Builders of packaging, handling and assembly machines need a small AC servo motor that drives a machine axis and holds it still when the power is off. A separate drive in a cabinet feeds it from 230 V. The motor must tell that drive its position, and warn it when the winding is too hot. The motor is bolted by its face to a gearbox or machine plate, and the fitter chooses on site which way each cable leaves.

It is a middle-priced industrial product: buyers compare prices, but a stopped machine costs them more. The maker is a motor builder with its own machining, presswork, winding and assembly. It can also buy castings, forgings, extrusions, mouldings, sheet work, sintered parts and catalogue components.

| Item | Target or limit |
|---|---|
| Volume | 20,000 a year |
| Mounting | 70 mm square; pilot 60 j6 x 2.5 mm; four M5 on a 75 or 82 mm circle |
| Shaft end | 11 k6 x 23 mm, key 4 x 4 x 18, M4 end thread |
| Output | 450 W at 4,000 rpm; 1.4 Nm at standstill; 4.0 Nm peak |
| Overspeed | 8,000 rpm |
| Holding, unpowered | 3 Nm, released by 24 V |
| Load at mid shaft end | 660 N radial, 132 N axial at 1,000 rpm; 410 N and 82 N at 4,000 rpm |
| Bearing life | 20,000 h |
| Rotor inertia | at most 1 kg cm² |
| Feedback | sine/cosine, at least 100 periods a turn, RS-485 data |
| Cable plugs | M23 x 1, 8-pole power and 12-pole signal; each turns at least 180° by hand |
| Outer earth point | M4 |
| Mass | at most 3 kg |
| Room, without plugs | 200 mm behind the face, 125 mm high |
| Surroundings | 0 to 40 °C, still air, IP54 |

## Design

All positions are distances behind the mounting face.

**What the brief loads**

1. **The side load sizes the front bearing.** The 660 N acts 11.5 mm in front of the mounting face. With bearing centres at 13 and 117.5 mm, the front bearing takes 660 x 129 / 104.5 = 815 N and the rear one 155 N. A 6203, rated about 9.5 kN, lasts (9,500 / 815)³ = 1,580 million turns, or 26,000 h at 1,000 rpm. At 4,000 rpm and 410 N it lasts about 27,500 h. The axial load is 0.16 of the radial load on this bearing, too little to count. Pulled forward, though, with a preload washer's 60 N added, the 82 N case gives an equivalent load of 0.56 x 506 + 1.95 x 142 = 560 N and about 20,300 h. With the shaft pointing down, some 6 N of rotor weight makes it about 19,300 h. A 6202 at 7.65 kN would last about 14,000 h even without axial load, so it loses.

2. **The brake goes between stator and rear bearing.** Behind the rear bearing it would be easier to reach, but the bearings would move 36.5 mm closer together. The front reaction would rise to about 900 N and the worst-case life would fall to about 16,600 h. In between, one wall carries both brake and rear bearing.

**Getting the torque from 70 mm**

3. **Twelve teeth and ten poles, one coil a tooth.** The coil ends stay short and the winding factor is 0.93. Eight poles would give 0.87 and need a thicker yoke.

4. **The stack is 36 mm long.** Each phase has four coils of 50 turns. With an estimated 0.9 T in the gap, torque at 2.85 A (4.03 A crest) is 1.5 x 2 x 200 x 0.93 x 0.9 x 0.020 x 0.036 x 4.03 = 1.46 Nm. A 30 mm stack would give 1.2 Nm. The same flux gives 31 V per 1,000 rpm, so 124 V at rated speed, which leaves the drive room under 230 V.

5. **One-piece stator sheets, wound by needle.** Separate teeth would take more copper, but their joints spoil the roundness of a bore that leaves only 0.5 mm of running gap. The needle needs a free lane of about 1.5 mm between coils. Wire of 0.51 mm, 0.58 mm over its enamel, then fills 13.2 of the 21.4 mm² in each coil side, or 62%.

6. **Surface magnets under a glass band.** Ten NdFeB magnets sit on a laminated ten-sided core. At 8,000 rpm each 6.5 g magnet pulls 0.0065 x 838² x 0.0178 = 81 N. The band, 0.25 mm thick, sees about 14 MPa even if the glue gives nothing. Ten holes of 5 mm in the core save about 0.09 kg cm².

**A housing that opens where the work is**

7. **Two die castings and a cover, in A380.** An extruded tube would need separate ends and could not widen into seats for the connectors. One long casting would need a separate front end to let its core out, and that core, reaching 113 mm to the bearing wall, would lose 2.4 mm a side to draft, against a barrel wall of 3.5 mm. A joint at 75 mm keeps the cores short. At 20,000 a year the dies are justified; machining is kept to mating faces, seats, slots and holes.

8. **The section is a cross round a barrel.** The corner grooves give the M5 screws access. Just behind the 8.3 mm flange they deepen to R32.1, so that heads and 10 mm washers fit on the 75 circle. About 2 mm of wall remains there.

9. **The stator is shrunk in.** Its 63.1 mm outside meets a 63 mm bore. Sheets stamped to size, ± 0.042 mm, could leave only 0.054 mm of interference, and a housing at 110 °C takes back about 0.05, so the loosest pair would have almost no grip left when hot. The tightest pair, at 0.157 mm, would stretch the thin wall to 71,000 x 0.157 / 63 = 177 MPa if the stack does not yield. That is a little above the yield strength of A380, about 160 MPa. The sheets are therefore stamped at 63.3 mm and the bonded stack is ground to 63.1 ± 0.01 mm. This keeps the interference between 0.086 and 0.125 mm, of which at least 0.036 mm remains when hot, and the wall at 71,000 x 0.125 / 63 = 141 MPa or less at 20 °C. At 0 °C the housing closes by a further 0.05 x 20 / 90 = 0.011 mm, which makes 153 MPa. Both extremes need testing, the loosest pair hot and the tightest at 0 °C.

10. **The front bearing passes through the stator.** The bearing is 40 mm across and the stator bore 40.5. It can therefore go in after the 180 °C shrinking, which would harm its grease. A bevelled ring wedges it against its shoulder and takes the rearward thrust.

11. **Four M3 x 35 screws close the joint.** Their heads lie in 6 mm bores under the cover, with 1.2 mm of wall toward the side. M4 heads would leave about 0.5 mm.

**Shaft, brake and encoder on one line**

12. **The shaft is C45, turned and ground.** At its 11 mm shoulder the bending stress is 660 x 11.5 / 131 = 58 MPa. The R0.6 fillet roughly doubles that locally, as the keyway's end does its 660 x 9 / 98 = 61 MPa. With 4 Nm of torque this makes about 150 MPa; C45 endures about 250 MPa.

13. **The 3 Nm brake is bought, and its gap is set by shims.** The gap is 0.2 to 0.25 mm cold. Rearward thrust takes up the front bearing's play and leaves an estimated 0.1 mm. This small remaining gap is a weak spot. The rear bearing, a 6001, slides against a wave washer, so heat does not load it.

14. **The encoder hangs on a spring tether.** A rigid mount would force the shaft's axial movement into the encoder. The bought unit gives 128 periods and has a hollow shaft, clamped by one M4 bolt. Slotted feet let it be aligned to the poles.

**Leads, heat and water**

15. **A ring board joins the 24 coil ends.** A PPS guard keeps the leads off the spinning brake armature. Phase, brake and earth leads go to one connector; thermistor and encoder leads go to the other. Phase and brake leads pass the bearing wall through one window, the thermistor's through another. Some 40 mm of spare wire lets the inserts be loaded outside the connectors.

16. **Insulation must be class F.** Copper loss at standstill is 3 x 2.85² x 1.68 = 41 W cold, about 59 W when hot. I estimate the winding at 135 °C, and the thermistor trips at 145 °C. The end insulators are PPS. Liners and wedges are plain PET in the model and the ring board is FR4, both good for about 130 °C; aramid-faced laminate and a class F board must replace them.

17. **FKM seals lie between the housings, under the cover, and under and inside each connector.** The shaft passage relies on the bearing's own seals, so the model's plain 6203 must become a 6203-2RS. A seat for a 17 x 30 x 5 lip seal stays empty, which saves friction and wear.

**How each family is made**

- Housings: die-cast, turned, milled, tapped and painted. Cover: die-cast to size.
- Stator and rotor sheets: stamped from 0.5 mm M400-50A with bonding varnish; the stator stack is ground outside.
- Insulators, guard and shaft cap: injection moulded.
- Liners and wedges: die-cut; the liners are folded hot.
- Balancing plates: stamped brass with turned bores. Tether: stamped 301.
- Cover seal: moulded in FKM. Connection board: four-layer, in a class F laminate instead of FR4.
- Bought: bearings, brake, encoder, M23 receptacles, magnets, O-rings, keys, circlips and screws.

**Assembly and service**

1. Bond the stator and grind its outside; add liners and insulators; wind, wedge, connect and impregnate it.
2. Shrink it into the hot front housing, then fit the front bearing and its ring.
3. Build the rotor with the brake armature.
4. Put wave washer, bearing and brake into the rear housing, and press in the rotor. The unpowered brake now holds it.
5. Lay the O-ring in the joint, thread the leads through the windows, bring both halves together, then fit shim, circlip and screws.
6. Add encoder, connectors, inner earth lead and cover; last, key and cap.

The encoder is reached by removing the cover. Parting the housings means unloading the connector inserts and cutting the silicone that holds the leads in the windows, because the phase and thermistor leads have no plug inside.

**Check against the brief**

- Volume: the processes suit it; price not costed.
- Mounting, shaft end and earth point: met, 70 mm square, pilot 60 j6 x 2.5, slots for M5 across both circles; 11 k6 x 23, key 4 x 4 x 18, M4 in both places.
- Output: 1.46 Nm at standstill and about 4.4 Nm peak by estimate; 1.4 Nm takes 0.87 T from hot magnets, still to be worked out; torque, 450 W and the stator's grip in its housing to be tested hot.
- Overspeed: to be tested; the band sees about 14 MPa.
- Holding: not shown, as the brake's 3 Nm rating has no margin and its maker must confirm it hot; gap under thrust to be tested.
- Shaft load: met, about 150 of 250 MPa at the keyway's end.
- Bearing life: missed by calculation with the shaft down, about 19,300 h, so a softer washer or higher-rated 6203 is needed; level, 20,300 h leaves almost no margin; to be tested, with the grease's life in a hot motor.
- Inertia: met by estimate, about 0.76 kg cm².
- Feedback: met, 128 periods and RS-485 data. The encoder on its tether may ring near 780 Hz, to be tested with the drive.
- Heat warning: not shown; the thermistor sits in one phase, and at standstill another can take twice the mean heat. Unless it trips in time, each phase needs its own.
- Plugs: met, about 215° each while the other faces rearward.
- Mass: met by estimate, 2.6 kg.
- Room: met, 175 mm to the power connector's mouth and 109.5 mm high.
- Surroundings: missed until the 6203-2RS and the class F liners, wedges and board are fitted; then IP54, above all at the shaft, winding temperature at 40 °C and the housing's wall at 0 °C to be tested.

design.py (build123d, millimetres) builds the pieces and their assembly, and ends with product, the parts list, where each made piece names the folder of its shop programs. Its other words: bodies: what moves as one, the first standing still; joins: how the copies of a body hold; joints: a tree, each at 0 in the pose drawn; after: joints that move first; holds_by: the pair that keeps a setting, or hand, or load; loose: taken away before the rest moves; stops: copies that meet at the end of a range; order: each copy with the way it comes from, and how far; show: about six seconds of the product at work; stands: false if it is held, hung or bolted down; mounted: what a wall, door or bench holds; along: threaded on before the wire is fixed; window: a spring in windows of both bodies; part_of: the larger machine; in_place: wound, tied or threaded where it sits; carries: the load of its use; yearly: how many are made in a year; spec: the ratings, loads, sizes and flows of such a product; drives: what moves each axis; tools: tool points with their payload; harnesses: wires and cables with their ends, holds and runs, cut to length; tolerances: datums, sizes and fits that matter, by piece. Part 1 of 2:

FILE: design.py
"""AC servo motor with a 70 mm flange: ten poles, holding brake, sin/cos encoder and two swivelling M23 connectors."""

import functools
import math

from build123d import *
from build123d.topology import topo_explore_connected_faces


# The motor's pieces have Z along the shaft, rearward from the mounting face, and Y up.
# The connectors' pieces have Z up from their seat and Y toward their mouth.

# Body
frame = 70
half = frame / 2
seam_z, cover_z, length = 75, 152.5, 161
crown_from, crown_r = 10, 56
side_draft = 0.8  # the flat sides and the flange's back lean away from the die's parting
arm, barrel_r = 22, 35  # the section: a cross with arms of twice this width, round a barrel that lets a 4 mm key pass
# The corners deepen toward the flange, for ISO 4762 M5 x 20 on ISO 7089 washers on either circle, and blend into it: z, arm, floor
neck_rows, neck_z = [(8.3, 19.4, 32.6), (8.7, 19, 32.2), (9.2, 18.9, 32.1), (26, 21.4, 32.5)], 32
groove_lean, groove_blend, edge_break, seam_break = 3, 3.5, 0.8, 0.3
flare_from, flare_to = 90, 116  # the upper grooves run out into the connectors' shoulders
stock, bore_stock, lead_in, cast_r, rib_r = 0.4, 0.25, 0.5, 0.8, 0.6
core_draft, short_draft = 1.2, 3

# Flange, IEC 60072: pilot 60 j6, M5 screws on a circle of 75 or 82
flange_t, flange_corner = neck_rows[0][0], 5
flange_break = 0.3  # round the mounting face and the mouths of its slots
pilot_d, pilot_h = 60, 2.5
mount_w, mount_circles = 5.5, (75, 82)
recess_d, recess_z, nose_d, nose_z = 53.5, 3.5, 36, 0.7  # the nose stands back from a hub on the shaft's shoulder
nest_d, nest_r, nest_angles, nest_z, nest_boss = 5, 23.3, (90, 210, 330), 6.2, (7, 8.5)  # blind holes for the pins of the fixtures
seal_seat_d, seal_seat_z, seal_stop_d = 30, 5.7, 28  # for a lip seal 17 x 30 x 5, which this version goes without
earth_z, earth_thread, earth_sink = 6, 7.2, 4.6  # for the M4 x 8 screw of the outer earth lead, over its lug and washer
pad_w, pad_from, pad_to, pad_corner, pad_depth = 14, 1, 35, 2.5, 0.2

# Front bearing 6203 and the bevelled ring that wedges its outer ring against the shoulder; both pass the stator's bore
front_bore, front_od, front_w, front_split = 17, 40, 12, 24.4
front_z = 7
front_end = front_z + front_w
front_wall_z, front_boss_d, front_boss_z, front_room_d = 5.7, 47, 23, 61
bore_ring_d, bore_ring_t, bore_ring_w, bore_ring_bevel = 42, 1.75, (2.1, 3.9), 15
bore_groove_d, bore_groove_z = 43, front_end - 0.2  # the ring has 0.5 of the groove's depth left to take up the play
clock_angle, clock_play, rib_z = 255, 0.3, 21.5
ribs = [(0, 2.5), (90, 6), (180, 2.5), (clock_angle, 6)]  # angle and width; the upper one takes the earth thread, the lower one the stator's key

# Stator: 12 teeth, four coils a phase in star: 31 V per 1,000 rpm, 1.45 Nm at 2.85 A, 4.4 Nm at 9.6 A, 3.4 ohm, class F
teeth, sheets, sheet_t = 12, 72, 0.5
turns, wire_d, coil_ohms = 50, 0.51, 0.42  # AWG 24, 0.58 over the enamel at most: 13.2 mm2 in a coil side of 21.4
tooth_pitch = 360 / teeth
stack = sheets * sheet_t
stack_z = 30.5
stack_end = stack_z + stack
stator_d, stator_bore, shrink_fit = 63, 40.5, 0.1  # the housing at 110 C takes 0.05 of it back
tooth_w, tip_r, yoke_y, slot_mouth, slot_corner = 4.5, 21.4, 28.2, 2, 0.5
peg_r, peg_d, peg_hole, peg_h, peg_angles = 29.3, 1.4, 1.6, 2.4, (15, 165, 225, 315)  # the holes' room takes up the moulding's scatter
liner_t, liner_past = 0.2, 2
wedge_w, wedge_t, wedge_y = 6, 0.35, tip_r + liner_t  # it laps each lip of the liner by 2
saddle_h, saddle_corner, liner_play = 2.5, 0.7, 0.05
coil_from, coil_to, coil_gap, wire_end_d = 22.1, yoke_y - liner_t, 0.8, 1  # twice the gap lets the winder's needle pass
insulator_d, insulator_bore, mould_draft = 60.3, 40.7, 0.6
gate_angle, gate_sink = 75, 0.5  # a flat on the insulator's rim, behind a tooth, keeps the gate's vestige off the housing
inner_cheek_w, inner_cheek_h, outer_cheek_w, outer_cheek_h = 8, 5.8, 9.5, 8.5
tab_w, tab_t, tab_h, tab_r, tab_angles = 2.6, 1, 3, 28.9, (15, 165, 180 - clock_angle)
tail_x, tail_y = 2.2, 24.4
board_d, board_bore, board_t, board_notch, tail_hole, lead_hole = 59.2, 41, 1.6, (3, 28.1), 1.1, 1.2
board_z = stack_end + outer_cheek_h
lead_r, lead_angles = 26.9, (30, 60, 90)  # the pads of U, V and W
sensor_angle, sensor_r, sensor_d, sensor_l, sensor_hole = 120, 26.2, 2.5, 4, 3.5  # between two coils of one phase
sleeve_t, sleeve_z, sleeve_l = 0.4, stack_end + 3.3, 10

# Lead guard
guard_bore, guard_t, guard_lift, guard_h = 46, 1.3, 1.2, 9
guard_z = board_z + board_t
eye_d, eye_h, lead_eye, sensor_eye = 4.2, 3.5, 1.4, 2.4
guard_foot_d, guard_peg_d, guard_peg_hole, guard_peg_r, guard_peg_angles = 2.6, 1.6, 1.7, 24.5, (0, 150, 240)

# Rotor: ten loaf magnets on a ten-sided core, 0.75 of magnetic gap
poles, core_flat = 10, 16.5
magnet_w, magnet_t, magnet_edge = 9.6, 3, 1.5
rotor_r = core_flat + magnet_t
nib_w, nib_r, light_d, light_r = 0.9, 18, 5, 12.6
band_t, plate_t, press_fit, glue_gap = 0.25, 2, 0.05, 0.06
tongue_w, tongue_h, plate_lead = 4, 1.2, 0.3

# Shaft: end 11 k6 x 23 with key DIN 6885 A 4 x 4 x 18 and thread DIN 332 M4
shaft_d, shaft_out, end_thread, centre_d = 11, 23, 14, 5.5
shoulder_r = 0.6  # DIN 748, at the root of the shaft end
key_w, key_l, key_back, key_depth = 4, 18, 2.5, 2.5
key_z = -shaft_out + key_back + key_l / 2
key_angle = -90
collar_d, core_d, spacer_d, hub_d, waist_d, tail_d, stub_d = 21, 18, 17.2, 15, 14.2, 11, 8
tongue_r = core_d / 2 - tongue_h + 0.1
bearing_fit, key_fit = 0.01, 0.02  # k6 and P9
end_d = shaft_d + bearing_fit
hub_z, hub_end, hub_key_w, hub_key_l, hub_key_depth = 76.5, 90.5, 5, 10, 3
hub_key_z = (hub_z + hub_end) / 2
shim_d, shim_t = 21, 0.5  # DIN 988, stacked from 0.1 to 1 in steps of 0.05: the first sets the brake's gap, the second takes up the hub's play
shim_z = hub_z - shim_t
front_shim_d, front_shim_t = 24, 0.3  # DIN 988, picked so that the circlip holds the inner ring against the collar
stub_z, stub_end, stub_thread = 132, 144, 10
clip_t, clip_groove_w, front_groove_d, hub_groove_d = 1, 1.1, 16.2, 14.3  # DIN 471

# Rear housing, inside
spigot_h, spigot_play, lug_w = 5, 0.07, 19  # a sliding fit in the stator bore, engaged over 3.2
lug_gap_r, lug_gap = 30.5, (16, 12)  # between the lugs, the joint face's stock that the lathe can't reach is milled off
brake_room_d, channel_r, channel_blend = 60, 31.4, 2.5
ring_bore, ring_cord, ring_seat_d, ring_seat_h = 63.5, 1, 65.6, 0.8  # the seat's outer wall locates the O-ring; the lugs never stretch it
wall_z, wall_back, rear_boss_d, rear_boss_z, wall_hole = 113, 116.5, 34, 126, 21
rear_bore, rear_od, rear_w, rear_split = 12, 28, 8, 17.1  # bearing 6001
rear_z, rear_play = 113.5, 0.02
wave_z = rear_z + rear_w
wave_d, wave_bore, wave_t, wave_gap, wave_press = 27, 21, 0.3, 1.5, 0.1
room_r, room_top, room_corner, boss_r, room_blend = 32, 31.5, 11.5, 4.5, 3
spoke_w, window_from, window_rows = 19.2, 21.5, [(93, 15.5, 22, 5.6), (wall_back + cast_r, 13.9, 20, 10.65)]  # z, x, y, radius
tie_at = [(s * x, y) for x, y in ((29.9, 18.2), (18, -30.8)) for s in (1, -1)]
tie_seat_z, tie_hole, tie_bore, tie_core, tie_thread = 104.5, 3.8, 6, 22, 8.5
post_z, post_d, post_thread, tether_x, bond_at, lug_t = 139, 6, 7, 26, (0, -26), 0.8
post_face_r, post_face, lock_d, lock_t = 24, (8, 12), 6, 0.6

# Cover
cover_at = [(s * x, y) for x, y in ((28.7, 25.2), (30.3, -18)) for s in (1, -1)]
dome_h, cover_t, cover_seat, cover_notch, cover_thread = 3, 2.5, 3, 3.3, 8
seal_at, seal_w, seal_h, seal_groove_w, seal_groove_h = 0.75, 1.1, 1.5, 1.7, 1.2
nubs, nub_d, nub_h = 12, 2, 0.7  # they keep the seal in its groove
cover_lip = 1.4

# Brake, drawn released and with the rotor forward, where its gap is set cold to between 0.2 and 0.25
brake_d, brake_bore, brake_z, brake_gap, brake_pilot, brake_play = 50, 25, 84, 0.22, 2, 0.08
armature_d, armature_t, hub_flange_d, hub_flange_t, hub_od = 44, 2.8, 33, 4, 23
brake_screw_r, brake_angles, brake_thread, brake_lead_angle = 21, (90, 210, 330), 8, 58

# Encoder and tether
encoder_d, encoder_z, encoder_h, encoder_hub_d, encoder_hub_end = 36.5, stub_z + 1, 15, 12, stub_z + 20
encoder_screw_r, socket_angle, socket_r, socket_size = 14, 120, 8.5, (13.2, 4.5, 4.4)
tether_t, tether_bend, tether_w, tether_leg_x, tether_tip = 0.4, 1.6, 13, 20.5, 29.3
disc_d, disc_room, encoder_thread = 31, 5, 6
tether_d, tether_bore, tether_slot, tether_slot_w, tether_corner = 36, 20, 4, 3.6, 2
dimple_d, dimple_h = 5.4, 1.2 * tether_t  # the encoder stands on two dimples, so that the ring is free to flex both ways
tether_z = encoder_z - dimple_h - tether_t

# Connectors: M23 x 1, angled and rotatable
plug_x, plug_z, port_d, port_depth = 15, 138, 14, 7.5
foot_w, foot_h, foot_corner, foot_pitch, foot_thread = 25, 5.5, 2.5, 19.8, 5.3
foot_crown, foot_crown_r = 1.8, (11.5, 15)
throat_d, throat_h, throat_flats, swivel_d, swivel_h = 22, 10.5, 12, 19, 17.5
elbow_d, elbow_h, elbow_room_d, hood_t = 27, 39.5, 18, 2.7
lobe_at, lobe_r, lobe_seat = (10.5, -4.8), 2.85, 37.6
flute_at, flute_r = (10.4, -11.3), 3.6
mouth_h, mouth_from, power_mouth, signal_mouth = 25, 22, 37, 33
mouth_d, mouth_bore = 23, 20  # the M23 x 1 thread stands at its major diameter
insert_from, insert_to, pin_out, pin_tail = 18, 25, 7, 1
foot_ring, swivel_ring, swivel_ring_h, plug_cord, plug_groove = 17, 16.5, 13, 1.5, (2, 1.2)
snap_h, snap_w, snap_t, lobe_thread = 15.5, 1.1, 0.7, 9.5
# From the barrel to the mouth: y, width, bottom, top, corner radius
elbow_rows = [(0, 26.4, 12.5, 39.3, 2.5), (8, 26.2, 11.2, 39.3, 4), (15, 25.4, 11.4, 38.6, 6.8), (mouth_from, 23.8, 13.1, 36.9, 11.7)]
swivel_in, swivel_out = (11.8, 13), (203, 203)  # power and signal, each until it meets the other

# Shaft cap
cap_d, cap_l, cap_t, cap_rim_d, cap_round, cap_flutes = 14.4, 25, 1.4, 17, 1.5, 31
ridge_w, ridge_top, cap_grip = 7, 8.6, 0.17  # it stretches over the shaft's end
cap_z = -cap_l - 0.5

# Screws: thread, then pitch, tap drill, clearance hole
metric = {2: (0.4, 1.6, 2.4), 2.5: (0.45, 2.05, 2.9), 3: (0.5, 2.5, 3.4), 4: (0.7, 3.3, 4.5)}
ON_BASE = (Align.CENTER, Align.CENTER, Align.MIN)
HANGING = (Align.CENTER, Align.CENTER, Align.MAX)


def tan(degrees):
    return math.tan(math.radians(degrees))


def polar(r, degrees):
    return (r * math.cos(math.radians(degrees)), r * math.sin(math.radians(degrees)))


nest_at = [polar(nest_r, a) for a in nest_angles]
peg_at = [polar(peg_r, a) for a in peg_angles]
lead_at, sensor_at = [polar(lead_r, a) for a in lead_angles], polar(sensor_r, sensor_angle)
guard_pegs_at = [polar(guard_peg_r, a) for a in guard_peg_angles]
brake_at = [polar(brake_screw_r, a) for a in brake_angles]
foot_at = [(s * plug_x + i * foot_pitch / 2, plug_z + k * foot_pitch / 2) for s in (-1, 1) for i in (-1, 1) for k in (-1, 1)]
posts_at = [(tether_x, 0), (-tether_x, 0), bond_at]
power_pins = {"1": polar(5.5, 190), "PE": polar(5.5, 125), "3": polar(5.5, 55), "4": polar(5.5, -10)}
brake_pins = {name: polar(6.5, 228 + 28 * k) for k, name in enumerate("ABCD")}
signal_pins = {str(k + 1): polar(6.5, 90 + 40 * k) if k < 9 else polar(2.5, 90 + 120 * k) for k in range(12)}


def half_section(points):
    """(radius, z) corners, to be revolved about Z."""
    with BuildSketch(Plane.XZ) as section:
        Polygon(*points, align=None)
    return section.sketch


def drill_depth(d, thread):
    return thread + 2 * metric[d][0]


def tapped_hole(d, thread, point=140):
    """A blind thread from z = 0 downward, with its tap drill's run-on and point."""
    r, deep = metric[d][1] / 2, drill_depth(d, thread)
    with BuildPart() as hole:
        revolve(half_section([(0, 0), (d / 2, 0), (d / 2, -thread), (r, -thread), (r, -deep), (0, -deep - r * tan(90 - point / 2))]), Axis.Z)
    return hole.part


def core_edges(core):
    """The sharp outside edges of a die's core, which would be inside corners of the casting."""
    def sharp(edge):
        point = edge @ 0.5
        normals = [Face(face).normal_at(point) for face in topo_explore_connected_faces(edge, core)]
        return normals[0].get_angle(normals[-1]) > 10 and not core.is_inside(point + (normals[0] - normals[-1]) * 0.05)

    return core.edges().filter_by(sharp)


def side_x(y):
    """Half the body's width at a height on its crowned side."""
    dx, dy = polar(crown_r, side_draft)
    return half - crown_from * tan(side_draft) - dx + math.sqrt(crown_r**2 - (y - crown_from + dy) ** 2)


def grooved_corner(wide, barrel):
    """A corner from the side to the top: each point, with the radius that leads to it."""
    normal, along = Vector(polar(1, groove_lean)), Vector(polar(1, 90 + groove_lean))
    reach = normal.dot(Vector(wide, half - edge_break)) + groove_blend
    centre = normal * reach + along * math.sqrt((barrel + groove_blend) ** 2 - reach**2)
    wall, floor = centre - normal * groove_blend, centre * (barrel / (barrel + groove_blend))
    x = side_x(wide - edge_break)
    return [((x, wide - edge_break), crown_r), ((x - edge_break, wide), 0), ((wall.Y, wall.X), 0), ((floor.Y, floor.X), -groove_blend),
            ((floor.X, floor.Y), barrel), ((wall.X, wall.Y), -groove_blend), ((wide, half - edge_break), 0), ((wide - edge_break, half), 0)]


def full_corner():
    """The shoulder under a connector, where the crown runs on up to the top."""
    heights = [arm - edge_break + (half - arm) * k / 6 for k in range(7)]
    return [*(((side_x(y), y), crown_r) for y in heights), ((side_x(half) - edge_break / 2, half), 0)]


def body_section(z, upper, lower):
    """The body's outline at z, from its upper and lower corners."""
    with BuildSketch(Plane.XY.offset(z)) as section:
        with BuildLine():
            for up, corner in ((1, upper), (-1, lower)):
                for right in (1, -1):
                    last = (right * half, 0)
                    for (x, y), radius in [((side_x(crown_from), crown_from), 0), *corner]:
                        point = (right * x, up * y)
                        if radius:
                            RadiusArc(last, point, -radius * up * right)
                        else:
                            Line(last, point)
                        last = point
                Line(last, (-last[0], last[1]))
        make_face()
    face = section.sketch.face()
    return face if face.normal_at().Z > 0 else -face


def broken_end(z, way, upper, lower):
    """The end of a casting at a seam, with its stock: bevelled, so that the seam is a fine vee."""
    rim = body_section(0, upper, lower)
    with BuildPart() as end:
        loft([Pos(0, 0, z - way * seam_break) * rim, Pos(0, 0, z + way * stock) * rim.scale(1 - (seam_break + stock) / half, about=(0, 0, 0))], ruled=True)
    return end.part


groove, shoulder = grooved_corner(arm, barrel_r), full_corner()
TOP = Plane((0, half, 0), x_dir=(-1, 0, 0), z_dir=(0, 1, 0))  # the body's top face; its y runs rearward


@functools.cache
def front_skin():
    """The front housing's outside as cast; the die parts along the middle of its sides."""
    with BuildPart() as skin:
        with BuildSketch(Plane.XY.offset(-stock)) as flange:
            x = half - half * tan(side_draft)
            Polygon((half, 0), (x, half), (-x, half), (-half, 0), (-x, -half), (x, -half), align=None)
            fillet(flange.vertices().filter_by(lambda v: abs(v.Y) > 1), flange_corner)
        extrude(amount=flange_t + 2 * stock)
        with BuildSketch(Plane.YZ):
            ridge = flange_t + half * tan(side_draft)
            Polygon((-half, -stock), (half, -stock), (half, flange_t), (0, ridge), (-half, flange_t), align=None)
        extrude(amount=frame, both=True, mode=Mode.INTERSECT)
        necks = [*((z, grooved_corner(wide, floor)) for z, wide, floor in neck_rows), (neck_z, groove)]
        loft([body_section(z, neck, neck) for z, neck in necks], ruled=True)
        extrude(body_section(neck_z, groove, groove), seam_z - seam_break - neck_z)
        add(broken_end(seam_z, 1, groove, groove))
        with BuildSketch(Plane.XZ) as pilot:
            r = pilot_d / 2 + stock
            root = (r + pilot_h * tan(short_draft), -stock)
            Polygon((0, -pilot_h), (r, -pilot_h), root, (r + 2, -stock), (r + 2, 0), (0, 0), align=None)
            fillet(pilot.vertices().sort_by_distance(root)[0], rib_r)
        revolve(axis=Axis.Z)
    return skin.part


def mount_slots(wide):
    with BuildSketch() as slots:
        with PolarLocations(sum(mount_circles) / 4, 4, 45):
            SlotCenterToCenter((mount_circles[1] - mount_circles[0]) / 2, wide)
    return slots.sketch


@functools.cache
def front_recess():
    """What the die's front slide forms: the ring inside the pilot with its three holes, the seal seat and the mounting slots."""
    outer, inner, seat, stop = recess_d / 2, nose_d / 2, seal_seat_d / 2 - bore_stock, seal_stop_d / 2 - bore_stock
    with BuildPart() as recess:
        with BuildSketch(Plane.XZ) as section:
            floor = seal_seat_z - stock
            Polygon((0, -pilot_h), (outer, -pilot_h), (outer - (pilot_h + recess_z) * tan(short_draft), recess_z), (inner + recess_z * tan(short_draft), recess_z),
                    (inner, nose_z), (seat, nose_z), (seat - floor * tan(short_draft), floor - lead_in), (stop, floor), (stop - 0.2, front_z + stock), (0, front_z + stock), align=None)
            fillet(section.vertices().filter_by_position(Axis.Y, recess_z - 0.1, recess_z + 0.1), 0.5)
        revolve(axis=Axis.Z)
        with Locations(*[(x, y, recess_z) for x, y in nest_at]):
            Cone(nest_d / 2, nest_d / 2 - (nest_z - recess_z) * tan(2 * short_draft), nest_z - recess_z, align=ON_BASE)
        with BuildSketch(Plane.XY.offset(-stock)):
            add(mount_slots(mount_w - stock))
        extrude(amount=flange_t + 2 * stock, taper=2)
        add(front_skin(), mode=Mode.INTERSECT)
    return recess.part


@functools.cache
def front_room():
    """What the die's rear slide forms: stator bore, bearing seat, and the pockets between the ribs round it"""
    bore, room, boss, seat = stator_d / 2 - bore_stock, front_room_d / 2, front_boss_d / 2, front_od / 2 - bore_stock
    top, end = front_boss_z + stock, seam_z + stock
    with BuildPart() as core:
        with BuildSketch(Plane.XZ) as section:
            Polygon((0, front_z + stock), (seat - (front_boss_z - front_z) * tan(2), front_z + stock), (seat, top), (boss, top), (boss + (top - front_wall_z) * tan(short_draft), front_wall_z),
                    (room - (stack_z - front_wall_z) * tan(core_draft), front_wall_z), (room, stack_z + stock), (bore, end), (0, end), align=None)
            fillet(section.vertices().filter_by(lambda v: v.X > 1 and v.Y < front_end), cast_r)
        revolve(axis=Axis.Z)
        with BuildSketch(Plane.XY.offset(rib_z)):
            for angle, wide in ribs:
                with PolarLocations((boss + room) / 2, 1, angle):
                    Rectangle(room - boss + 3, wide)
        extrude(amount=front_wall_z - 1 - rib_z, taper=-short_draft, mode=Mode.SUBTRACT)
        deep = nest_boss[1] - front_wall_z + 1
        with Locations(*[(x, y, nest_boss[1]) for x, y in nest_at if abs(x) > 1]):
            Cone(nest_boss[0] / 2 + deep * tan(short_draft), nest_boss[0] / 2, deep, align=HANGING, mode=Mode.SUBTRACT)
        fillet(core_edges(core.part).filter_by(lambda e: e.bounding_box().min.Z < front_wall_z + 1 and math.hypot((e @ 0).X, (e @ 0).Y) > seat), rib_r)
        with BuildSketch(Plane.XY.offset(rib_z)):  # the keyway for a tab of the stator's insulator
            with PolarLocations(tab_r - clock_play, 1, clock_angle):
                RectangleRounded(tab_w, tab_w + 2 * clock_play, rib_r)
        extrude(amount=-tab_h, taper=5)
    return core.part


def bevel_z(r):
    """The sloping flank of the bore ring and of its groove."""
    return front_end + bore_ring_t - (r - front_od / 2) * tan(bore_ring_bevel)


# The turned contours, (radius, z)
front_face_cut = [(pilot_d / 2 - lead_in, -pilot_h), (pilot_d / 2, -pilot_h + lead_in), (pilot_d / 2, 0)]
seal_seat_cut = [(seal_seat_d / 2 + lead_in, nose_z), (seal_seat_d / 2, nose_z + lead_in), (seal_seat_d / 2, seal_seat_z), (seal_stop_d / 2, seal_seat_z), (seal_stop_d / 2, front_z)]
front_bore_cut = [(ring_seat_d / 2, seam_z), (ring_seat_d / 2, seam_z - ring_seat_h), (stator_d / 2 + 0.15, seam_z - ring_seat_h), (stator_d / 2, seam_z - ring_seat_h - lead_in),
                  (stator_d / 2, stack_z), (front_boss_d / 2 + 1, stack_z), (front_boss_d / 2 + 1, front_boss_z),
                  (front_od / 2 + lead_in, front_boss_z), (front_od / 2, front_boss_z - lead_in), (front_od / 2, front_z), (seal_stop_d / 2, front_z)]
bore_groove_cut = [(front_od / 2, bore_groove_z), (bore_groove_d / 2, bore_groove_z), *((d / 2, bevel_z(d / 2)) for d in (bore_groove_d, front_od))]


def make_front_housing():
    with BuildPart() as housing:
        add(front_skin())
        add(front_recess(), mode=Mode.SUBTRACT)
        add(front_room(), mode=Mode.SUBTRACT)
        revolve(half_section([*front_face_cut, (frame, 0), (frame, -pilot_h)]), Axis.Z, mode=Mode.SUBTRACT)
        revolve(half_section([(0, seam_z + 1), (frame, seam_z + 1), (frame, seam_z), *front_bore_cut, *seal_seat_cut[-2::-1], (0, nose_z)]), Axis.Z, mode=Mode.SUBTRACT)
        revolve(half_section(bore_groove_cut), Axis.Z, mode=Mode.SUBTRACT)
        extrude(mount_slots(mount_w), flange_t + stock, mode=Mode.SUBTRACT)
        mounting_face = housing.faces().filter_by(Plane.XY).filter_by_position(Axis.Z, -0.1, 0.1)[0]
        chamfer(mounting_face.edges().filter_by(lambda e: (e @ 0.5).length > pilot_d / 2 + 1), flange_break)
        with BuildSketch(TOP) as pad:
            with Locations((0, (pad_from + pad_to) / 2)):
                Rectangle(pad_w, pad_to - pad_from)
            fillet(pad.vertices().group_by(Axis.Y)[-1], pad_corner)
            fillet(pad.vertices().group_by(Axis.Y)[0], pad_w / 2 - 0.5)
        extrude(amount=-pad_depth, mode=Mode.SUBTRACT)
        with Locations(TOP.location * Pos(0, earth_z)):
            add(tapped_hole(4, earth_thread, point=180), mode=Mode.SUBTRACT)
            with Locations((0, 0, -pad_depth)):
                Cone(0, earth_sink / 2, earth_sink / 2, align=HANGING, mode=Mode.SUBTRACT)
        with Locations(*[(x, y, seam_z) for x, y in tie_at]):
            add(tapped_hole(3, tie_thread), mode=Mode.SUBTRACT)
    return housing.part


def room_outline(z, grow=0):
    """The mouth of the encoder's room: tangent arcs that wind inside the screws' bosses, under a flat ceiling"""
    wall, arcs = (Vector(), room_r), []
    for centre, r in ((Vector(tie_at[2]), boss_r), (Vector(cover_at[2]), boss_r), (Vector(tie_at[0]), boss_r)):
        a, b = room_r - room_blend, centre.length
        spread = math.degrees(math.acos((a**2 + b**2 - (r + room_blend) ** 2) / (2 * a * b)))
        before, after = ((centre.rotate(Axis.Z, turn) * (a / b), room_blend) for turn in (-spread, spread))
        arcs += [wall, before, (centre, -r), after]
    side, top, blend = tie_at[0][0] - boss_r + grow, room_top + grow, room_corner + grow
    with BuildSketch(Plane.XY.offset(z)) as outline:
        with BuildLine():
            last = Vector(0, -room_r - grow)
            for (centre, r), (other, next_r) in zip(arcs, arcs[1:-1]):
                point = centre + (other - centre) * ((r + grow) / (r - next_r))
                RadiusArc(last, point, -r - grow)
                last = point
            RadiusArc(last, (side, tie_at[0][1]), boss_r - grow)
            Line((side, tie_at[0][1]), (side, top - blend))
            RadiusArc((side, top - blend), (side - blend, top), -blend)
            Line((side - blend, top), (0, top))
            mirror(about=Plane.YZ)
        make_face()
    return outline.sketch


@functools.cache
def rear_skin():
    """The rear housing's outside as cast, parted like the front housing."""
    with BuildPart() as skin:
        add(broken_end(seam_z, -1, groove, groove))
        extrude(body_section(seam_z + seam_break, groove, groove), flare_from - seam_z - seam_break)
        loft([body_section(flare_from, groove, groove), body_section(flare_to, shoulder, groove)], ruled=True)
        extrude(body_section(flare_to, shoulder, groove), cover_z - seam_break - flare_to)
        add(broken_end(cover_z, 1, shoulder, groove))
        with BuildSketch(Plane.XY.offset(seam_z - stock)) as lugs:  # the spigot: four lugs between the channels
            Circle(stator_d / 2 + stock + 0.1)
            Circle(brake_room_d / 2, mode=Mode.SUBTRACT)
            with GridLocations(half + lug_w - 0.5, half + lug_w - 0.5, 2, 2):
                Rectangle(half, half, mode=Mode.SUBTRACT)
            fillet(lugs.vertices(), cast_r)
        extrude(amount=stock - spigot_h, taper=short_draft)
    return skin.part


def brake_room_outline(z, grow):
    """A circle that swings out, in two reverse arcs, into a channel between each two lugs"""
    inner, outer = brake_room_d / 2, channel_r
    a, b = inner + channel_blend, outer - channel_blend
    leave = math.degrees(math.asin(lug_w / 2 / inner))
    reach = leave + math.degrees(math.acos((a**2 + b**2 - (2 * channel_blend) ** 2) / (2 * a * b)))
    first, second = Vector(polar(a, leave)), Vector(polar(b, reach))
    turn = first + (second - first) * ((channel_blend - grow) / (2 * channel_blend))
    with BuildSketch(Plane.XY.offset(z)) as outline:
        with BuildLine():
            eighth = [Vector(polar(inner + grow, leave)), turn, Vector(polar(outer + grow, reach))]
            points = [Vector(polar(inner + grow, -leave)), *eighth, *(Vector(p.Y, p.X) for p in eighth[::-1])]
            radii = [-inner - grow, channel_blend - grow, -channel_blend - grow, -outer - grow, -channel_blend - grow, channel_blend - grow]
            for quarter in range(0, 360, 90):
                for start, end, radius in zip(points, points[1:], radii):
                    RadiusArc(start.rotate(Axis.Z, quarter), end.rotate(Axis.Z, quarter), radius)
        make_face()
    return outline.sketch


@functools.cache
def brake_room():
    """What the die's front slide forms: the brake's room with a channel in each corner, its pilot, the bearing seat and the holes of the brake's screws"""
    mouth, step, floor, spring = seam_z - spigot_h / 2, wall_z - brake_pilot, wall_z - stock, wave_z + wave_gap - stock
    pilot, seat = brake_d / 2 - bore_stock, rear_od / 2 - bore_stock
    with BuildPart() as core:
        loft([brake_room_outline(z, (mouth - z) * tan(core_draft)) for z in (seam_z - stock, step)], ruled=True)
        fillet(core.faces().sort_by(Axis.Z)[-1].edges(), rib_r)
        with BuildSketch(Plane.XZ) as section:
            roots = [(pilot - (floor - step) * tan(5), floor), (seat - (spring - floor) * tan(short_draft), spring)]
            Polygon((0, step), (pilot, step), roots[0], (seat, floor), roots[1], (wall_hole / 2, spring),
                    (wall_hole / 2 - (rear_boss_z - spring) * tan(5), rear_boss_z), (0, rear_boss_z), align=None)
            fillet([section.vertices().sort_by_distance(root)[0] for root in roots], rib_r)
        revolve(axis=Axis.Z)
        with Locations(*[(x, y, floor) for x, y in brake_at]):
            Cone(metric[3][2] / 2 + 0.3, metric[3][2] / 2, wall_back - floor, align=ON_BASE)
    return core.part


@functools.cache
def windows():
    """Two windows in the bearing wall let the leads through, and hollow the shoulders"""
    with BuildPart() as fingers:
        for s in (1, -1):
            for z, x, y, r in window_rows:
                with BuildSketch(Plane.XY.offset(z)):
                    with Locations((s * x, y)):
                        Circle(r)
            loft(ruled=True)
        mouth = window_rows[-1][0]
        deep = mouth - window_rows[0][0]
        with Locations((0, 0, mouth)):
            Cone(window_from + deep * tan(short_draft), window_from, deep, align=HANGING, mode=Mode.SUBTRACT)
        with BuildSketch(Plane.XY.offset(mouth)):
            Rectangle(spoke_w, frame)
        extrude(amount=-deep, taper=-short_draft, mode=Mode.SUBTRACT)
    return fingers.part


@functools.cache
def encoder_room():
    """What the die's rear slide forms: the encoder's room with its posts and ribs, and leads for the counterbores"""
    end = cover_z + stock
    posts = [(place, (1.2 * place[0], 1.2 * place[1]), post_d, post_z + stock) for place in posts_at]
    posts += [((x, room_top - 2), (x, half), post_d, end) for x in (plug_x - foot_pitch / 2, foot_pitch / 2 - plug_x)]
    with BuildPart() as core:
        loft([room_outline(wall_back, (wall_back - end) * tan(core_draft)), room_outline(end)], ruled=True)
        with Locations((0, 0, wall_back)):
            Cone(rear_boss_d / 2 + (rear_boss_z - wall_back) * tan(short_draft), rear_boss_d / 2, rear_boss_z - wall_back, align=ON_BASE, mode=Mode.SUBTRACT)
        for place, root, wide, top in posts:
            for z in (wall_back, top):
                with BuildSketch(Plane.XY.offset(z)):
                    SlotCenterPoint(root, place, wide + 2 * (top - z) * tan(core_draft))
            loft(ruled=True, mode=Mode.SUBTRACT)
        fillet(core_edges(core.part).filter_by(lambda e: e.bounding_box().min.Z < wall_back + 0.1), rib_r)
        with Locations(*[(x, y, end) for x, y in tie_at]):
            r = tie_bore / 2 - bore_stock
            Cone(r - tie_core * tan(core_draft), r, tie_core, align=HANGING)
    return core.part


@functools.cache
def ports():
    """The openings under the connectors"""
    with BuildPart() as pins:
        with Locations(*[TOP.location * Pos(s * plug_x, plug_z) for s in (1, -1)]):
            Cone(port_d / 2 - port_depth * tan(10), port_d / 2, port_depth, align=HANGING)
    return pins.part


spigot_r = (stator_d - spigot_play) / 2
spigot_cut = [(spigot_r - 0.3, seam_z - spigot_h), (spigot_r, seam_z - spigot_h + lead_in), (spigot_r, seam_z)]
rear_seat_r, brake_seat_r = (rear_od + rear_play) / 2, (brake_d + brake_play) / 2
rear_bore_cut = [(brake_seat_r + 0.3, wall_z - brake_pilot), (brake_seat_r, wall_z - brake_pilot + 0.3), (brake_seat_r, wall_z), (rear_seat_r + lead_in, wall_z),
                 (rear_seat_r, wall_z + lead_in), (rear_seat_r, wave_z + wave_gap), (wall_hole / 2 - 0.5, wave_z + wave_gap)]


def make_rear_housing():
    with BuildPart() as housing:
        add(rear_skin())
        for room in (brake_room(), encoder_room(), windows(), ports()):
            add(room, mode=Mode.SUBTRACT)
        revolve(half_section([*spigot_cut, (frame, seam_z), (frame, seam_z - spigot_h)]), Axis.Z, mode=Mode.SUBTRACT)
        with BuildSketch(Plane.XY.offset(seam_z)):
            with PolarLocations(lug_gap_r, 4, 45):
                SlotCenterToCenter(*lug_gap, rotation=90)
        extrude(amount=-2 * stock, mode=Mode.SUBTRACT)
        revolve(half_section([(0, wall_z - brake_pilot), *rear_bore_cut, (0, wave_z + wave_gap)]), Axis.Z, mode=Mode.SUBTRACT)
        split(bisect_by=Plane.XY.offset(cover_z), keep=Keep.BOTTOM)
        with Locations(*[(x, y, cover_z) for x, y in tie_at]):
            CounterBoreHole(tie_hole / 2, tie_bore / 2, cover_z - tie_seat_z, cover_z - seam_z)
        with Locations(*[(x, y, cover_z) for x, y in cover_at]):
            add(tapped_hole(3, cover_thread), mode=Mode.SUBTRACT)
        with BuildSketch(Plane.XY.offset(post_z)):
            with PolarLocations(post_face_r, 3, 180, 270):
                SlotCenterToCenter(*post_face, rotation=90)
        extrude(amount=2 * stock, mode=Mode.SUBTRACT)
        with Locations(*[(x, y, post_z) for x, y in posts_at]):
            add(tapped_hole(3, post_thread), mode=Mode.SUBTRACT)
        with Locations(*[TOP.location * Pos(x, z) for x, z in foot_at]):
            add(tapped_hole(3, foot_thread), mode=Mode.SUBTRACT)
    return housing.part


def dome(top):
    """Half the section under the cover's dome."""
    radius = (half**2 + dome_h**2) / (2 * dome_h)
    rim = (frame * 0.7, top - radius + math.sqrt(radius**2 - (frame * 0.7) ** 2))
    with BuildSketch(Plane.XZ) as section:
        with BuildLine():
            RadiusArc((0, top), rim, radius)
            Polyline(rim, (rim[0], cover_z - 5), (0, cover_z - 5), (0, top))
        make_face()
    return section.sketch


def seal_band(z, width):
    with BuildSketch(Plane.XY.offset(z)) as band:
        add(room_outline(0, seal_at + width / 2))
        add(room_outline(0, seal_at - width / 2), mode=Mode.SUBTRACT)
    return band.sketch


@functools.cache
def cover_skin():
    high = length - cover_z
    with BuildPart() as skin:
        rim = body_section(0, shoulder, groove)
        loft([Pos(0, 0, cover_z) * rim, Pos(0, 0, length + 1) * rim.scale(1 - (high + 1) * tan(short_draft) / half, about=(0, 0, 0))], ruled=True)
        revolve(dome(length), Axis.Z, mode=Mode.INTERSECT)
        for x, y in cover_at:
            for z in (cover_z + cover_seat, length):
                wider = (z - cover_z - cover_seat) * tan(5)
                with BuildSketch(Plane.XY.offset(z)):
                    with Locations((x + math.copysign(10 - cover_notch, x), y + math.copysign(10 - cover_notch, y))):
                        RectangleRounded(20 + 2 * wider, 20 + 2 * wider, cover_notch + wider)
            loft(ruled=True, mode=Mode.SUBTRACT)
    return skin.part


@functools.cache
def cover_room():
    """The cover's hollow, seal groove and screw holes"""
    with BuildPart() as core:
        loft([room_outline(cover_z, -cover_lip), room_outline(length, (cover_z - length) * tan(5) - cover_lip)], ruled=True)
        revolve(dome(length - cover_t), Axis.Z, mode=Mode.INTERSECT)
        fillet(core_edges(core.part).filter_by_position(Axis.Z, cover_z + 1, length), rib_r)
        extrude(seal_band(cover_z, seal_groove_w), seal_groove_h)
        with Locations(*[(x, y, cover_z) for x, y in cover_at]):
            Cone(metric[3][2] / 2 + cover_seat * tan(5), metric[3][2] / 2, cover_seat, align=ON_BASE)
    return core.part


def make_cover():
    with BuildPart() as cover:
        add(cover_skin())
        add(cover_room(), mode=Mode.SUBTRACT)
    return cover.part


def make_cover_seal():
    with BuildPart() as seal:
        extrude(seal_band(0, seal_w), seal_h)
        middle = room_outline(seal_h / 2, seal_at).wire()
        with Locations(*[middle @ (k / nubs) for k in range(nubs)]):
            Cylinder(nub_d / 2, nub_h)
    return seal.part


# The shaft's steps: diameter, from, to
shaft_steps = [(end_d, -shaft_out, 0), (front_bore + bearing_fit, 0, front_end), (collar_d, front_end, stack_z - plate_t), (core_d, stack_z - plate_t, stack_end + plate_t + 1),
               (spacer_d, stack_end + plate_t + 1, shim_z), (hub_d, shim_z, hub_end + 4), (waist_d, hub_end + 4, rear_z), (rear_bore + bearing_fit, rear_z, wave_z + 1),
               (tail_d, wave_z + 1, stub_z), (stub_d - 0.02, stub_z, stub_end)]
# Its keyways: middle, length, width, height of the floor
keyways = [(key_z, key_l, key_w - key_fit, shaft_d - key_depth - end_d / 2), (hub_key_z, hub_key_l, hub_key_w - key_fit, hub_d / 2 - hub_key_depth),
           ((stack_z + shim_z) / 2, shim_z - stack_z + tongue_w, tongue_w, core_d / 2 - tongue_h)]
# Its circlip grooves: diameter, from; each clip bears on the outer flank, and its shim covers the inner one
front_clip_z, hub_clip_z = front_z - front_shim_t - clip_t, hub_end + shim_t
clip_grooves = [(front_groove_d, front_clip_z), (hub_groove_d, hub_clip_z + clip_t - clip_groove_w)]


def shaft_contour(steps):
    """(radius, z) from end to end; each step has a lead-in on the side where the shaft gets thinner."""
    points, sizes = [], [0, *(d for d, _, _ in steps), 0]
    for (d, start, end), before, after in zip(steps, sizes, sizes[2:]):
        first, last = (lead_in if d - other > 2.5 else 0.2 for other in (before, after))
        points += [(d / 2 - first, start), (d / 2, start + lead_in)] if before < d else [(d / 2, start)]
        points += [(d / 2, end - lead_in), (d / 2 - last, end)] if after < d else [(d / 2, end)]
    return points


def make_shaft():
    with BuildPart() as shaft:
        revolve(half_section([(0, -shaft_out), *shaft_contour(shaft_steps), (0, stub_end)]), Axis.Z)
        fillet(shaft.edges().filter_by(GeomType.CIRCLE).filter_by_position(Axis.Z, -0.1, 0.1).sort_by(SortBy.RADIUS)[0], shoulder_r)
        for d, z in clip_grooves:
            revolve(half_section([(d / 2, z), (d, z), (d, z + clip_groove_w), (d / 2, z + clip_groove_w)]), Axis.Z, mode=Mode.SUBTRACT)
        for z, long, wide, floor in keyways:
            with BuildSketch(TOP.offset(floor - half)):
                with Locations((0, z)):
                    SlotOverall(long, wide, rotation=90)
            extrude(amount=wide, mode=Mode.SUBTRACT)
        with Locations(Location((0, 0, -shaft_out), (180, 0, 0))):
            add(tapped_hole(4, end_thread), mode=Mode.SUBTRACT)
        with Locations((0, 0, stub_end)):
            add(tapped_hole(4, stub_thread), mode=Mode.SUBTRACT)
        with Locations(Location((0, 0, -shaft_out), (180, 0, 0)), (0, 0, stub_end)):
            Cone(0, centre_d / 2, centre_d / 2 / tan(30), align=HANGING, mode=Mode.SUBTRACT)
    return shaft.part


def make_key(wide, long):
    """DIN 6885 A."""
    with BuildPart() as key:
        with BuildSketch():
            SlotOverall(long, wide, rotation=90)
        extrude(amount=wide)
        chamfer(key.edges().filter_by(Plane.XY), 0.2)
    return key.part


def make_circlip(groove_d):
    """DIN 471."""
    r = groove_d / 2
    with BuildPart() as clip:
        with BuildSketch():
            with Locations((0, -0.4)):
                Circle(r + 1.9)
            with Locations((-2, r + 1.6), (2, r + 1.6)):
                Circle(1.7)
                Circle(0.85, mode=Mode.SUBTRACT)
            Circle(r, mode=Mode.SUBTRACT)
            with Locations((0, r)):
                Rectangle(1.2, r, mode=Mode.SUBTRACT)
        extrude(amount=clip_t)
    return clip.part


def make_ring(outside, bore, wide, edge=0):
    with BuildPart() as ring:
        Cylinder(outside / 2, wide, align=ON_BASE)
        Hole(bore / 2)
        if edge:
            chamfer(ring.edges().filter_by(GeomType.CIRCLE), edge)
    return ring.part


def make_o_ring(bore, cord):
    with BuildPart() as ring:
        Torus((bore + cord) / 2, cord / 2)
    return ring.part


def make_wave_washer():
    """Three waves, drawn higher than their gap."""
    high = (wave_gap + 2 * wave_press - wave_t) / 2
    rims = [Edge.make_spline([Vector(*polar(d / 2, a), high * (1 + math.cos(math.radians(3 * a)))) for a in range(0, 360, 10)], periodic=True) for d in (wave_bore, wave_d)]
    with BuildPart() as washer:
        add(Solid.extrude(Face.make_surface_from_curves(*rims), (0, 0, wave_t)))
    return washer.part


def make_bore_ring():
    """The form of DIN 472, with a bevel on its back."""
    r, (narrow, wide) = bore_ring_d / 2, bore_ring_w
    with BuildPart() as ring:
        with BuildSketch():
            Circle(r + 1)
            with Locations((0, (wide - narrow) / 2)):
                Circle(r - (wide + narrow) / 2, mode=Mode.SUBTRACT)
            Polygon((0, 0), polar(2 * r, 63), polar(2 * r, 117), align=None, mode=Mode.SUBTRACT)
            with PolarLocations(r - 3, 2, 63, 108):
                Circle(2.8)
                Circle(1.25, mode=Mode.SUBTRACT)
        extrude(amount=bore_ring_t)
        revolve(half_section([(0, 0), (r, 0), (r, bevel_z(r) - front_end), (0, bevel_z(0) - front_end)]), Axis.Z, mode=Mode.INTERSECT)
    return ring.part


def in_slot(x, y):
    """A point x beside a tooth's middle and y along it, as it lies from the middle of the slot."""
    c, s = polar(1, tooth_pitch / 2)
    return (y * s - x * c, x * s + y * c)


def mirrored(points):
    """A half outline and its mirror image about Y."""
    return [*points, *((-x, y) for x, y in points[::-1] if x)]


def slot_wall(inset):
    """A slot's corners at the tooth's tip and at the yoke, and the middle of its floor."""
    c, flank, tip = polar(1, tooth_pitch / 2)[0], tooth_w / 2 + inset, tip_r + inset
    return [(tip * tan(tooth_pitch / 2) - flank / c, tip), in_slot(flank, yoke_y - inset), (0, (yoke_y - inset) / c)]


slot_outline = mirrored([(slot_mouth / 2, stator_bore / 2 - 0.8), (slot_mouth / 2, tip_r), *slot_wall(0)])
tooth_angles = [(k + 0.5) * tooth_pitch - tooth_pitch for k in range(teeth)]


def make_stator_lamination():
    with BuildPart() as lamination:
        with BuildSketch(mode=Mode.PRIVATE) as slot:
            Polygon(*slot_outline, align=None)
            fillet([slot.vertices().sort_by_distance(corner)[0] for corner in slot_outline[2:-2]], slot_corner)
        with BuildSketch():
            Circle(stator_d / 2 + shrink_fit / 2)
            Circle(stator_bore / 2, mode=Mode.SUBTRACT)
            with PolarLocations(0, teeth):
                add(slot.sketch, mode=Mode.SUBTRACT)
            with Locations(*peg_at):
                Circle(peg_hole / 2, mode=Mode.SUBTRACT)
        extrude(amount=sheet_t)
    return lamination.part


def make_slot_liner():
    """It lines the whole slot: its lips lie under the teeth's tips up to the mouth."""
    with BuildPart() as liner:
        with BuildSketch() as section:
            outer, inner = (mirrored([(slot_mouth / 2, tip_r + inset), *slot_wall(inset)]) for inset in (0, liner_t))
            Polygon(*outer, *inner[::-1], align=None)
            for folds, radius in ((outer[1:-1], slot_corner), (inner[1:-1], slot_corner - liner_t)):
                fillet([section.vertices().sort_by_distance(fold)[0] for fold in folds], radius)
        extrude(amount=stack + 2 * liner_past)
    return liner.part


def make_slot_wedge():
    with BuildPart() as wedge:
        with BuildSketch():
            RectangleRounded(wedge_w, stack + 2 * liner_past, slot_corner)
        extrude(amount=wedge_t)
    return wedge.part


def make_tooth_insulator():
    """Caps one end of the stack: a rim, a saddle between two cheeks on each tooth, pegs into the stack, and three unevenly spaced tabs.
    At the rear the tabs locate the board; in front one of them keys the stator to the housing. X points to the gate's flat."""
    wide, floor = tooth_w - 2 * liner_play, yoke_y + liner_play
    with BuildPart() as tooth:
        with BuildSketch(Plane.XZ.offset(-tip_r)) as saddle:
            Rectangle(wide - 2 * liner_play, saddle_h, align=(Align.CENTER, Align.MIN))
            fillet(saddle.vertices().group_by(Axis.Y)[-1], saddle_corner - 0.2)
        extrude(amount=tip_r - tab_r)
        with BuildSketch():
            Rectangle(wide, coil_from, align=(Align.CENTER, Align.MIN))
            Polygon(*mirrored([(inner_cheek_w / 2, 0), *((x, (tip_r - liner_play) / polar(1, tooth_pitch / 2)[0] - x * tan(tooth_pitch / 2)) for x in (inner_cheek_w / 2, 0))]), align=None)
            Circle(insulator_bore / 2, mode=Mode.SUBTRACT)
        extrude(amount=inner_cheek_h, taper=mould_draft)
        with BuildSketch():
            Circle(board_d / 2)
            with Locations((0, floor)):
                Rectangle(outer_cheek_w, saddle_h, align=(Align.CENTER, Align.MIN), mode=Mode.INTERSECT)
        extrude(amount=outer_cheek_h, taper=mould_draft)
    with BuildPart() as insulator:
        with BuildSketch():
            Circle(insulator_d / 2)
            RegularPolygon(floor, teeth, major_radius=False, rotation=tooth_pitch / 2, mode=Mode.SUBTRACT)
            with Locations((insulator_d / 2, 0)):
                Rectangle(2 * gate_sink, insulator_d, mode=Mode.SUBTRACT)
        extrude(amount=saddle_h)
        with PolarLocations(0, teeth):
            add(tooth.part)
        with BuildSketch(Plane.XY.offset(outer_cheek_h)):
            for angle in tab_angles:
                with PolarLocations(tab_r, 1, angle - gate_angle):
                    RectangleRounded(tab_t, tab_w, 0.4)
        extrude(amount=tab_h, taper=mould_draft)
        with Locations(*[polar(peg_r, angle - gate_angle) for angle in peg_angles]):
            Cylinder(peg_d / 2, peg_h, align=HANGING)
        ends = insulator.edges().group_by(Axis.Z)
        chamfer(ends[0] + ends[-1], 0.3)
    return insulator.part


def coil_build(y):
    """How thick the turns lie on the tooth at y: up to the middle of the slot, less a gap."""
    return y * tan(tooth_pitch / 2) - coil_gap - tooth_w / 2 - liner_t


def make_coil():
    with BuildPart() as coil:
        window = (tooth_w + 2 * liner_t, stack + 2 * saddle_h)
        for y in (coil_from, coil_to):
            with BuildSketch(Plane.XZ.offset(-y)):
                RectangleRounded(window[0] + 2 * coil_build(y), window[1] + 2 * coil_build(y), saddle_corner + coil_build(y))
        loft(ruled=True)
        with BuildSketch(Plane.XZ):
            RectangleRounded(*window, saddle_corner)
        extrude(amount=-stator_d, mode=Mode.SUBTRACT)
        chamfer(coil.faces().sort_by(Axis.Y)[-1].inner_wires()[0].edges(), liner_t)
        with BuildSketch():  # inside the stack the turns lie down on the wedges
            (c, s), near, far = polar(1, tooth_pitch / 2), window[0] / 2, window[0] / 2 + coil_build(coil_from)
            Polygon(*[(x, (wedge_y + wedge_t - x * s) / c) for x in (near, far - wedge_t / 2)], (far, coil_from), (near, coil_from), align=None)
            mirror(about=Plane.YZ)
        extrude(amount=stack / 2, both=True)
        with Locations(*[(s * tail_x, tail_y, window[1] / 2 + 1) for s in (1, -1)]):
            Cylinder(wire_end_d / 2, outer_cheek_h - saddle_h + board_t - 0.3, align=ON_BASE)
    return coil.part


def tail_at(tooth, side):
    """Where a coil's wire passes the board; side 1 is toward the next tooth."""
    return tuple(Vector(tail_y, side * tail_x).rotate(Axis.Z, tooth_angles[tooth]))[:2]


def board_outline():
    """Notched for the insulator's tabs."""
    with BuildSketch() as outline:
        Circle(board_d / 2)
        for angle in tab_angles:
            with PolarLocations(board_notch[1], 1, angle):
                RectangleRounded(board_notch[0], board_notch[0], 0.5, align=(Align.MIN, Align.CENTER), mode=Mode.SUBTRACT)
    return outline.sketch


def make_connection_board():
    with BuildPart() as board:
        with BuildSketch():
            add(board_outline())
            Circle(board_bore / 2, mode=Mode.SUBTRACT)
            with Locations(*guard_pegs_at):
                Circle(guard_peg_hole / 2, mode=Mode.SUBTRACT)
            with Locations(*[tail_at(k, side) for k in range(teeth) for side in (1, -1)]):
                Circle(tail_hole / 2, mode=Mode.SUBTRACT)
            with Locations(*lead_at):
                Circle(lead_hole / 2, mode=Mode.SUBTRACT)
            with Locations(sensor_at):
                Circle(sensor_hole / 2, mode=Mode.SUBTRACT)
        extrude(amount=board_t)
    return board.part


def make_lead_guard():
    """A collar round the brake's armature, with an eye outside it over each lead; it stands on three feet, clear of the solder joints."""
    r, high = guard_bore / 2, guard_h - guard_lift
    eyes = [*((place, lead_eye) for place in lead_at), (sensor_at, sensor_eye)]
    with BuildPart() as guard:
        lean = high * tan(mould_draft)
        revolve(half_section([(r + lean, guard_lift), (r + guard_t - lean, guard_lift), (r + guard_t, guard_h), (r + 0.3, guard_h), (r, guard_h - lead_in)]), Axis.Z)
        with BuildSketch(Plane.XY.offset(guard_h)):
            for place, _ in eyes:
                SlotCenterPoint(Vector(place) * 0.9, place, eye_d)
            Circle(r + guard_t / 2, mode=Mode.SUBTRACT)
        extrude(amount=-eye_h, taper=mould_draft)
        for place, bore in eyes:
            with Locations((*place, guard_h)):
                Cylinder(bore / 2, eye_h, align=HANGING, mode=Mode.SUBTRACT)
                Cone(bore / 2, bore / 2 + 0.3, lead_in, align=HANGING, mode=Mode.SUBTRACT)
        with Locations(*guard_pegs_at):
            Cone(guard_foot_d / 2 - guard_h * tan(mould_draft), guard_foot_d / 2, guard_h, align=ON_BASE)
            Cylinder(guard_peg_d / 2, peg_h, align=HANGING)
        chamfer(guard.edges().group_by(Axis.Z)[0], 0.3)
    return guard.part


def make_thermistor(d=sensor_d, long=sensor_l):
    with BuildPart() as bead:
        Cylinder(d / 2, long, align=ON_BASE)
        fillet(bead.edges().sort_by(Axis.Z)[0], d / 2 - 0.02)
    return bead.part


def make_thermistor_sleeve():
    """Shrunk over the bead and the roots of its leads, to above the board; its tip lies between the ends of two coils."""
    with BuildPart() as sleeve:
        add(make_thermistor(sensor_d + 2 * sleeve_t, sleeve_l))
        with Locations((0, 0, sleeve_t)):
            add(make_thermistor(sensor_d, sleeve_l), mode=Mode.SUBTRACT)
    return sleeve.part


def make_rotor_lamination():
    """Ten flats for the magnets, with a nib between each two and a lightening hole under each, and a tongue for the shaft's keyway."""
    with BuildPart() as lamination:
        with BuildSketch() as outline:
            RegularPolygon(core_flat, poles, major_radius=False)
            with PolarLocations(nib_r - nib_w, poles):
                RectangleRounded(2 * nib_w, nib_w, sheet_t / 2)
            Circle((core_d + glue_gap) / 2, mode=Mode.SUBTRACT)
            with PolarLocations(light_r, poles, 90):
                Circle(light_d / 2, mode=Mode.SUBTRACT)
            with Locations((0, tongue_r + tongue_h)):
                RectangleRounded(tongue_w - glue_gap, 2 * tongue_h, sheet_t / 2)
        extrude(amount=sheet_t)
    return lamination.part


def make_magnet():
    with BuildPart() as magnet:
        with BuildSketch():
            with BuildLine():
                sides = Polyline((-magnet_w / 2, magnet_edge), (-magnet_w / 2, 0), (magnet_w / 2, 0), (magnet_w / 2, magnet_edge))
                ThreePointArc(sides @ 1, (0, magnet_t), sides @ 0)
            make_face()
        extrude(amount=stack)
    return magnet.part


def make_balancing_plate():
    with BuildPart() as plate:
        Cylinder(rotor_r, plate_t, align=ON_BASE)
        with Locations(Rot(180, 0, 0)):
            CounterSinkHole((core_d - press_fit) / 2, (core_d - press_fit) / 2 + plate_lead, counter_sink_angle=90)
    return plate.part

def make_brake_magnet():
    """Poles, permanent magnet and potted release coil; z = 0 is the pole face."""
    r, nose, long = brake_d / 2, armature_d / 2, wall_z - brake_z
    with BuildPart() as magnet:
        revolve(half_section([(brake_bore / 2, 0), (nose - 6, 0), (nose - 6, 0.5), (nose - 2, 0.5), (nose - 2, 0), (nose, 0), (nose, 2), (r, 4),
                              (r, long - lead_in), (r - lead_in, long), (brake_bore / 2, long)]), Axis.Z)
        with Locations(*[(x, y, long) for x, y in brake_at]):
            Hole(1.5, brake_thread)
    return magnet.part


def make_brake_armature():
    """Keyed hub, flat spring and armature disc, riveted together."""
    face, bore, hub, flange = brake_z - brake_gap - hub_z, hub_d / 2 + 0.01, hub_od / 2, hub_flange_d / 2
    back, inner = face - armature_t, brake_bore / 2 + 1
    with BuildPart() as armature:
        revolve(half_section([(bore + 0.3, 0), (flange, 0), (flange, hub_flange_t), (flange - 1, hub_flange_t), (flange - 1, back), (armature_d / 2, back), (armature_d / 2, face), (inner, face),
                              (inner, hub_flange_t), (hub, hub_flange_t), (hub, hub_end - hub_z), (bore, hub_end - hub_z), (bore, 0.3)]), Axis.Z)
        with BuildSketch():
            Rectangle(hub_key_w + 0.02, hub_d / 2 + 2.3, align=(Align.CENTER, Align.MIN))
        extrude(amount=hub_end - hub_z, mode=Mode.SUBTRACT)
        with PolarLocations(flange - 2.7, 3):
            Cylinder(1.8, 0.8, align=HANGING)
    return armature.part


def make_encoder_body():
    with BuildPart() as body:
        Cylinder(encoder_d / 2, encoder_h, align=ON_BASE)
        chamfer(body.edges().sort_by(Axis.Z)[0], lead_in)
        with Locations((0, 0, encoder_h)):
            CounterBoreHole(encoder_hub_d / 2 + 0.03, encoder_d / 2 - 1.5, disc_room)
        with Locations((0, encoder_screw_r), (0, -encoder_screw_r)):
            Hole(2.5 / 2, encoder_thread)
    return body.part


def make_encoder_hub():
    """The hollow shaft with the code disc; z = 0 lies on the motor shaft's shoulder."""
    with BuildPart() as hub:
        Cylinder(encoder_hub_d / 2, encoder_hub_end - stub_z, align=ON_BASE)
        floor = encoder_z + encoder_h - disc_room - stub_z + 0.1
        revolve(half_section([(0, floor), (9, floor), (9, floor + 2), (disc_d / 2, floor + 2), (disc_d / 2, floor + 3), (0, floor + 3)]), Axis.Z)
        with Locations(Rot(180, 0, 0)):
            CounterBoreHole(metric[4][2] / 2, stub_d / 2, stub_end - stub_z + 1)
    return hub.part


def make_encoder_board():
    with BuildPart() as board:
        Cylinder(encoder_d / 2, board_t, align=ON_BASE)
        Hole(encoder_hub_d / 2 + 1)
        with Locations((0, 0, board_t)):
            with PolarLocations(socket_r + socket_size[1] / 2, 1, socket_angle):
                Box(socket_size[1], socket_size[0], socket_size[2], align=ON_BASE)  # JST GH, 8 ways
            with PolarLocations(12.5, 3, socket_angle + 90, 270):
                Box(4, 9, 1.5, align=ON_BASE)
    return board.part


tether_rise = post_z - tether_z


def make_encoder_tether():
    """Stiff against turning and soft along the shaft; the slots in its feet let the encoder be aligned."""
    with BuildPart() as tether:
        with BuildSketch(Plane.XZ) as section:
            lower = [(tether_leg_x, 0), (tether_leg_x, tether_rise), (tether_tip, tether_rise)]
            upper = [(tether_tip, tether_rise + tether_t), (tether_leg_x - tether_t, tether_rise + tether_t), (tether_leg_x - tether_t, tether_t)]
            Polygon(*mirrored(lower + upper), align=None)
            for folds, radius in (([lower[0], upper[1]], tether_bend + tether_t), ([lower[1], upper[2]], tether_bend)):
                fillet([section.vertices().sort_by_distance(fold)[0] for fold in mirrored(folds)], radius)
        extrude(amount=tether_w / 2, both=True)
        fillet(tether.edges().filter_by(Axis.Z).filter_by(lambda e: abs(e.center().X) > tether_tip - 0.1), tether_corner)
        Cylinder(tether_d / 2, tether_t, align=ON_BASE)
        for z, mode in ((tether_t, Mode.ADD), (0, Mode.SUBTRACT)):
            with Locations((0, encoder_screw_r, z), (0, -encoder_screw_r, z)):
                Cone(dimple_d / 2 + dimple_h, dimple_d / 2, dimple_h, align=ON_BASE, mode=mode)
        with BuildSketch():
            Circle(tether_bore / 2)
            with Locations((0, encoder_screw_r), (0, -encoder_screw_r)):
                Circle(metric[2.5][2] / 2)
            with Locations((tether_x, 0), (-tether_x, 0)):
                SlotCenterToCenter(tether_slot, tether_slot_w, rotation=90)
        extrude(amount=tether_rise + tether_t, mode=Mode.SUBTRACT)
    return tether.part


def make_shaft_cap():
    r, tip_r, bore = cap_d / 2, cap_d / 2 - cap_l * tan(1), shaft_d / 2
    with BuildPart() as cap:
        with BuildSketch(Plane.XZ) as section:
            Polygon((0, 0), (tip_r, 0), (r, cap_l - cap_t), (cap_rim_d / 2 - 0.05, cap_l - cap_t), (cap_rim_d / 2, cap_l), (0, cap_l), align=None)
            fillet(section.vertices().group_by(Axis.Y)[0].sort_by(Axis.X)[-1], cap_round)
        revolve(axis=Axis.Z)
        for z, grow in ((0.3, -0.9), (1.2, -0.35), (cap_l - 0.2, 0)):  # the ridge over the key
            with BuildSketch(Plane.XY.offset(z)):
                RectangleRounded(ridge_w + 2 * grow, ridge_top + grow, 1.6 + grow, align=(Align.CENTER, Align.MIN))
        loft(ruled=True)
        with BuildPart(mode=Mode.PRIVATE) as flute:
            for z, out in ((0, tip_r), (cap_l - cap_t, r)):
                with BuildSketch(Plane.XY.offset(z)):
                    with Locations((out + 0.5, 0)):
                        Circle(0.6)
            loft(ruled=True)
        with PolarLocations(0, cap_flutes, 135, 270, endpoint=True):
            add(flute.part, mode=Mode.SUBTRACT)
        revolve(half_section([(0, cap_t), (bore - cap_grip, cap_t), (bore - cap_grip + cap_l * tan(0.6), cap_l), (0, cap_l)]), Axis.Z, mode=Mode.SUBTRACT)
        for z, grow in ((cap_t, 0.05), (cap_l, 0.35)):
            with BuildSketch(Plane.XY.offset(z)):
                Rectangle(key_w + 2 * grow, bore - key_depth + key_w + grow, align=(Align.CENTER, Align.MIN))
        loft(ruled=True, mode=Mode.SUBTRACT)
    return cap.part
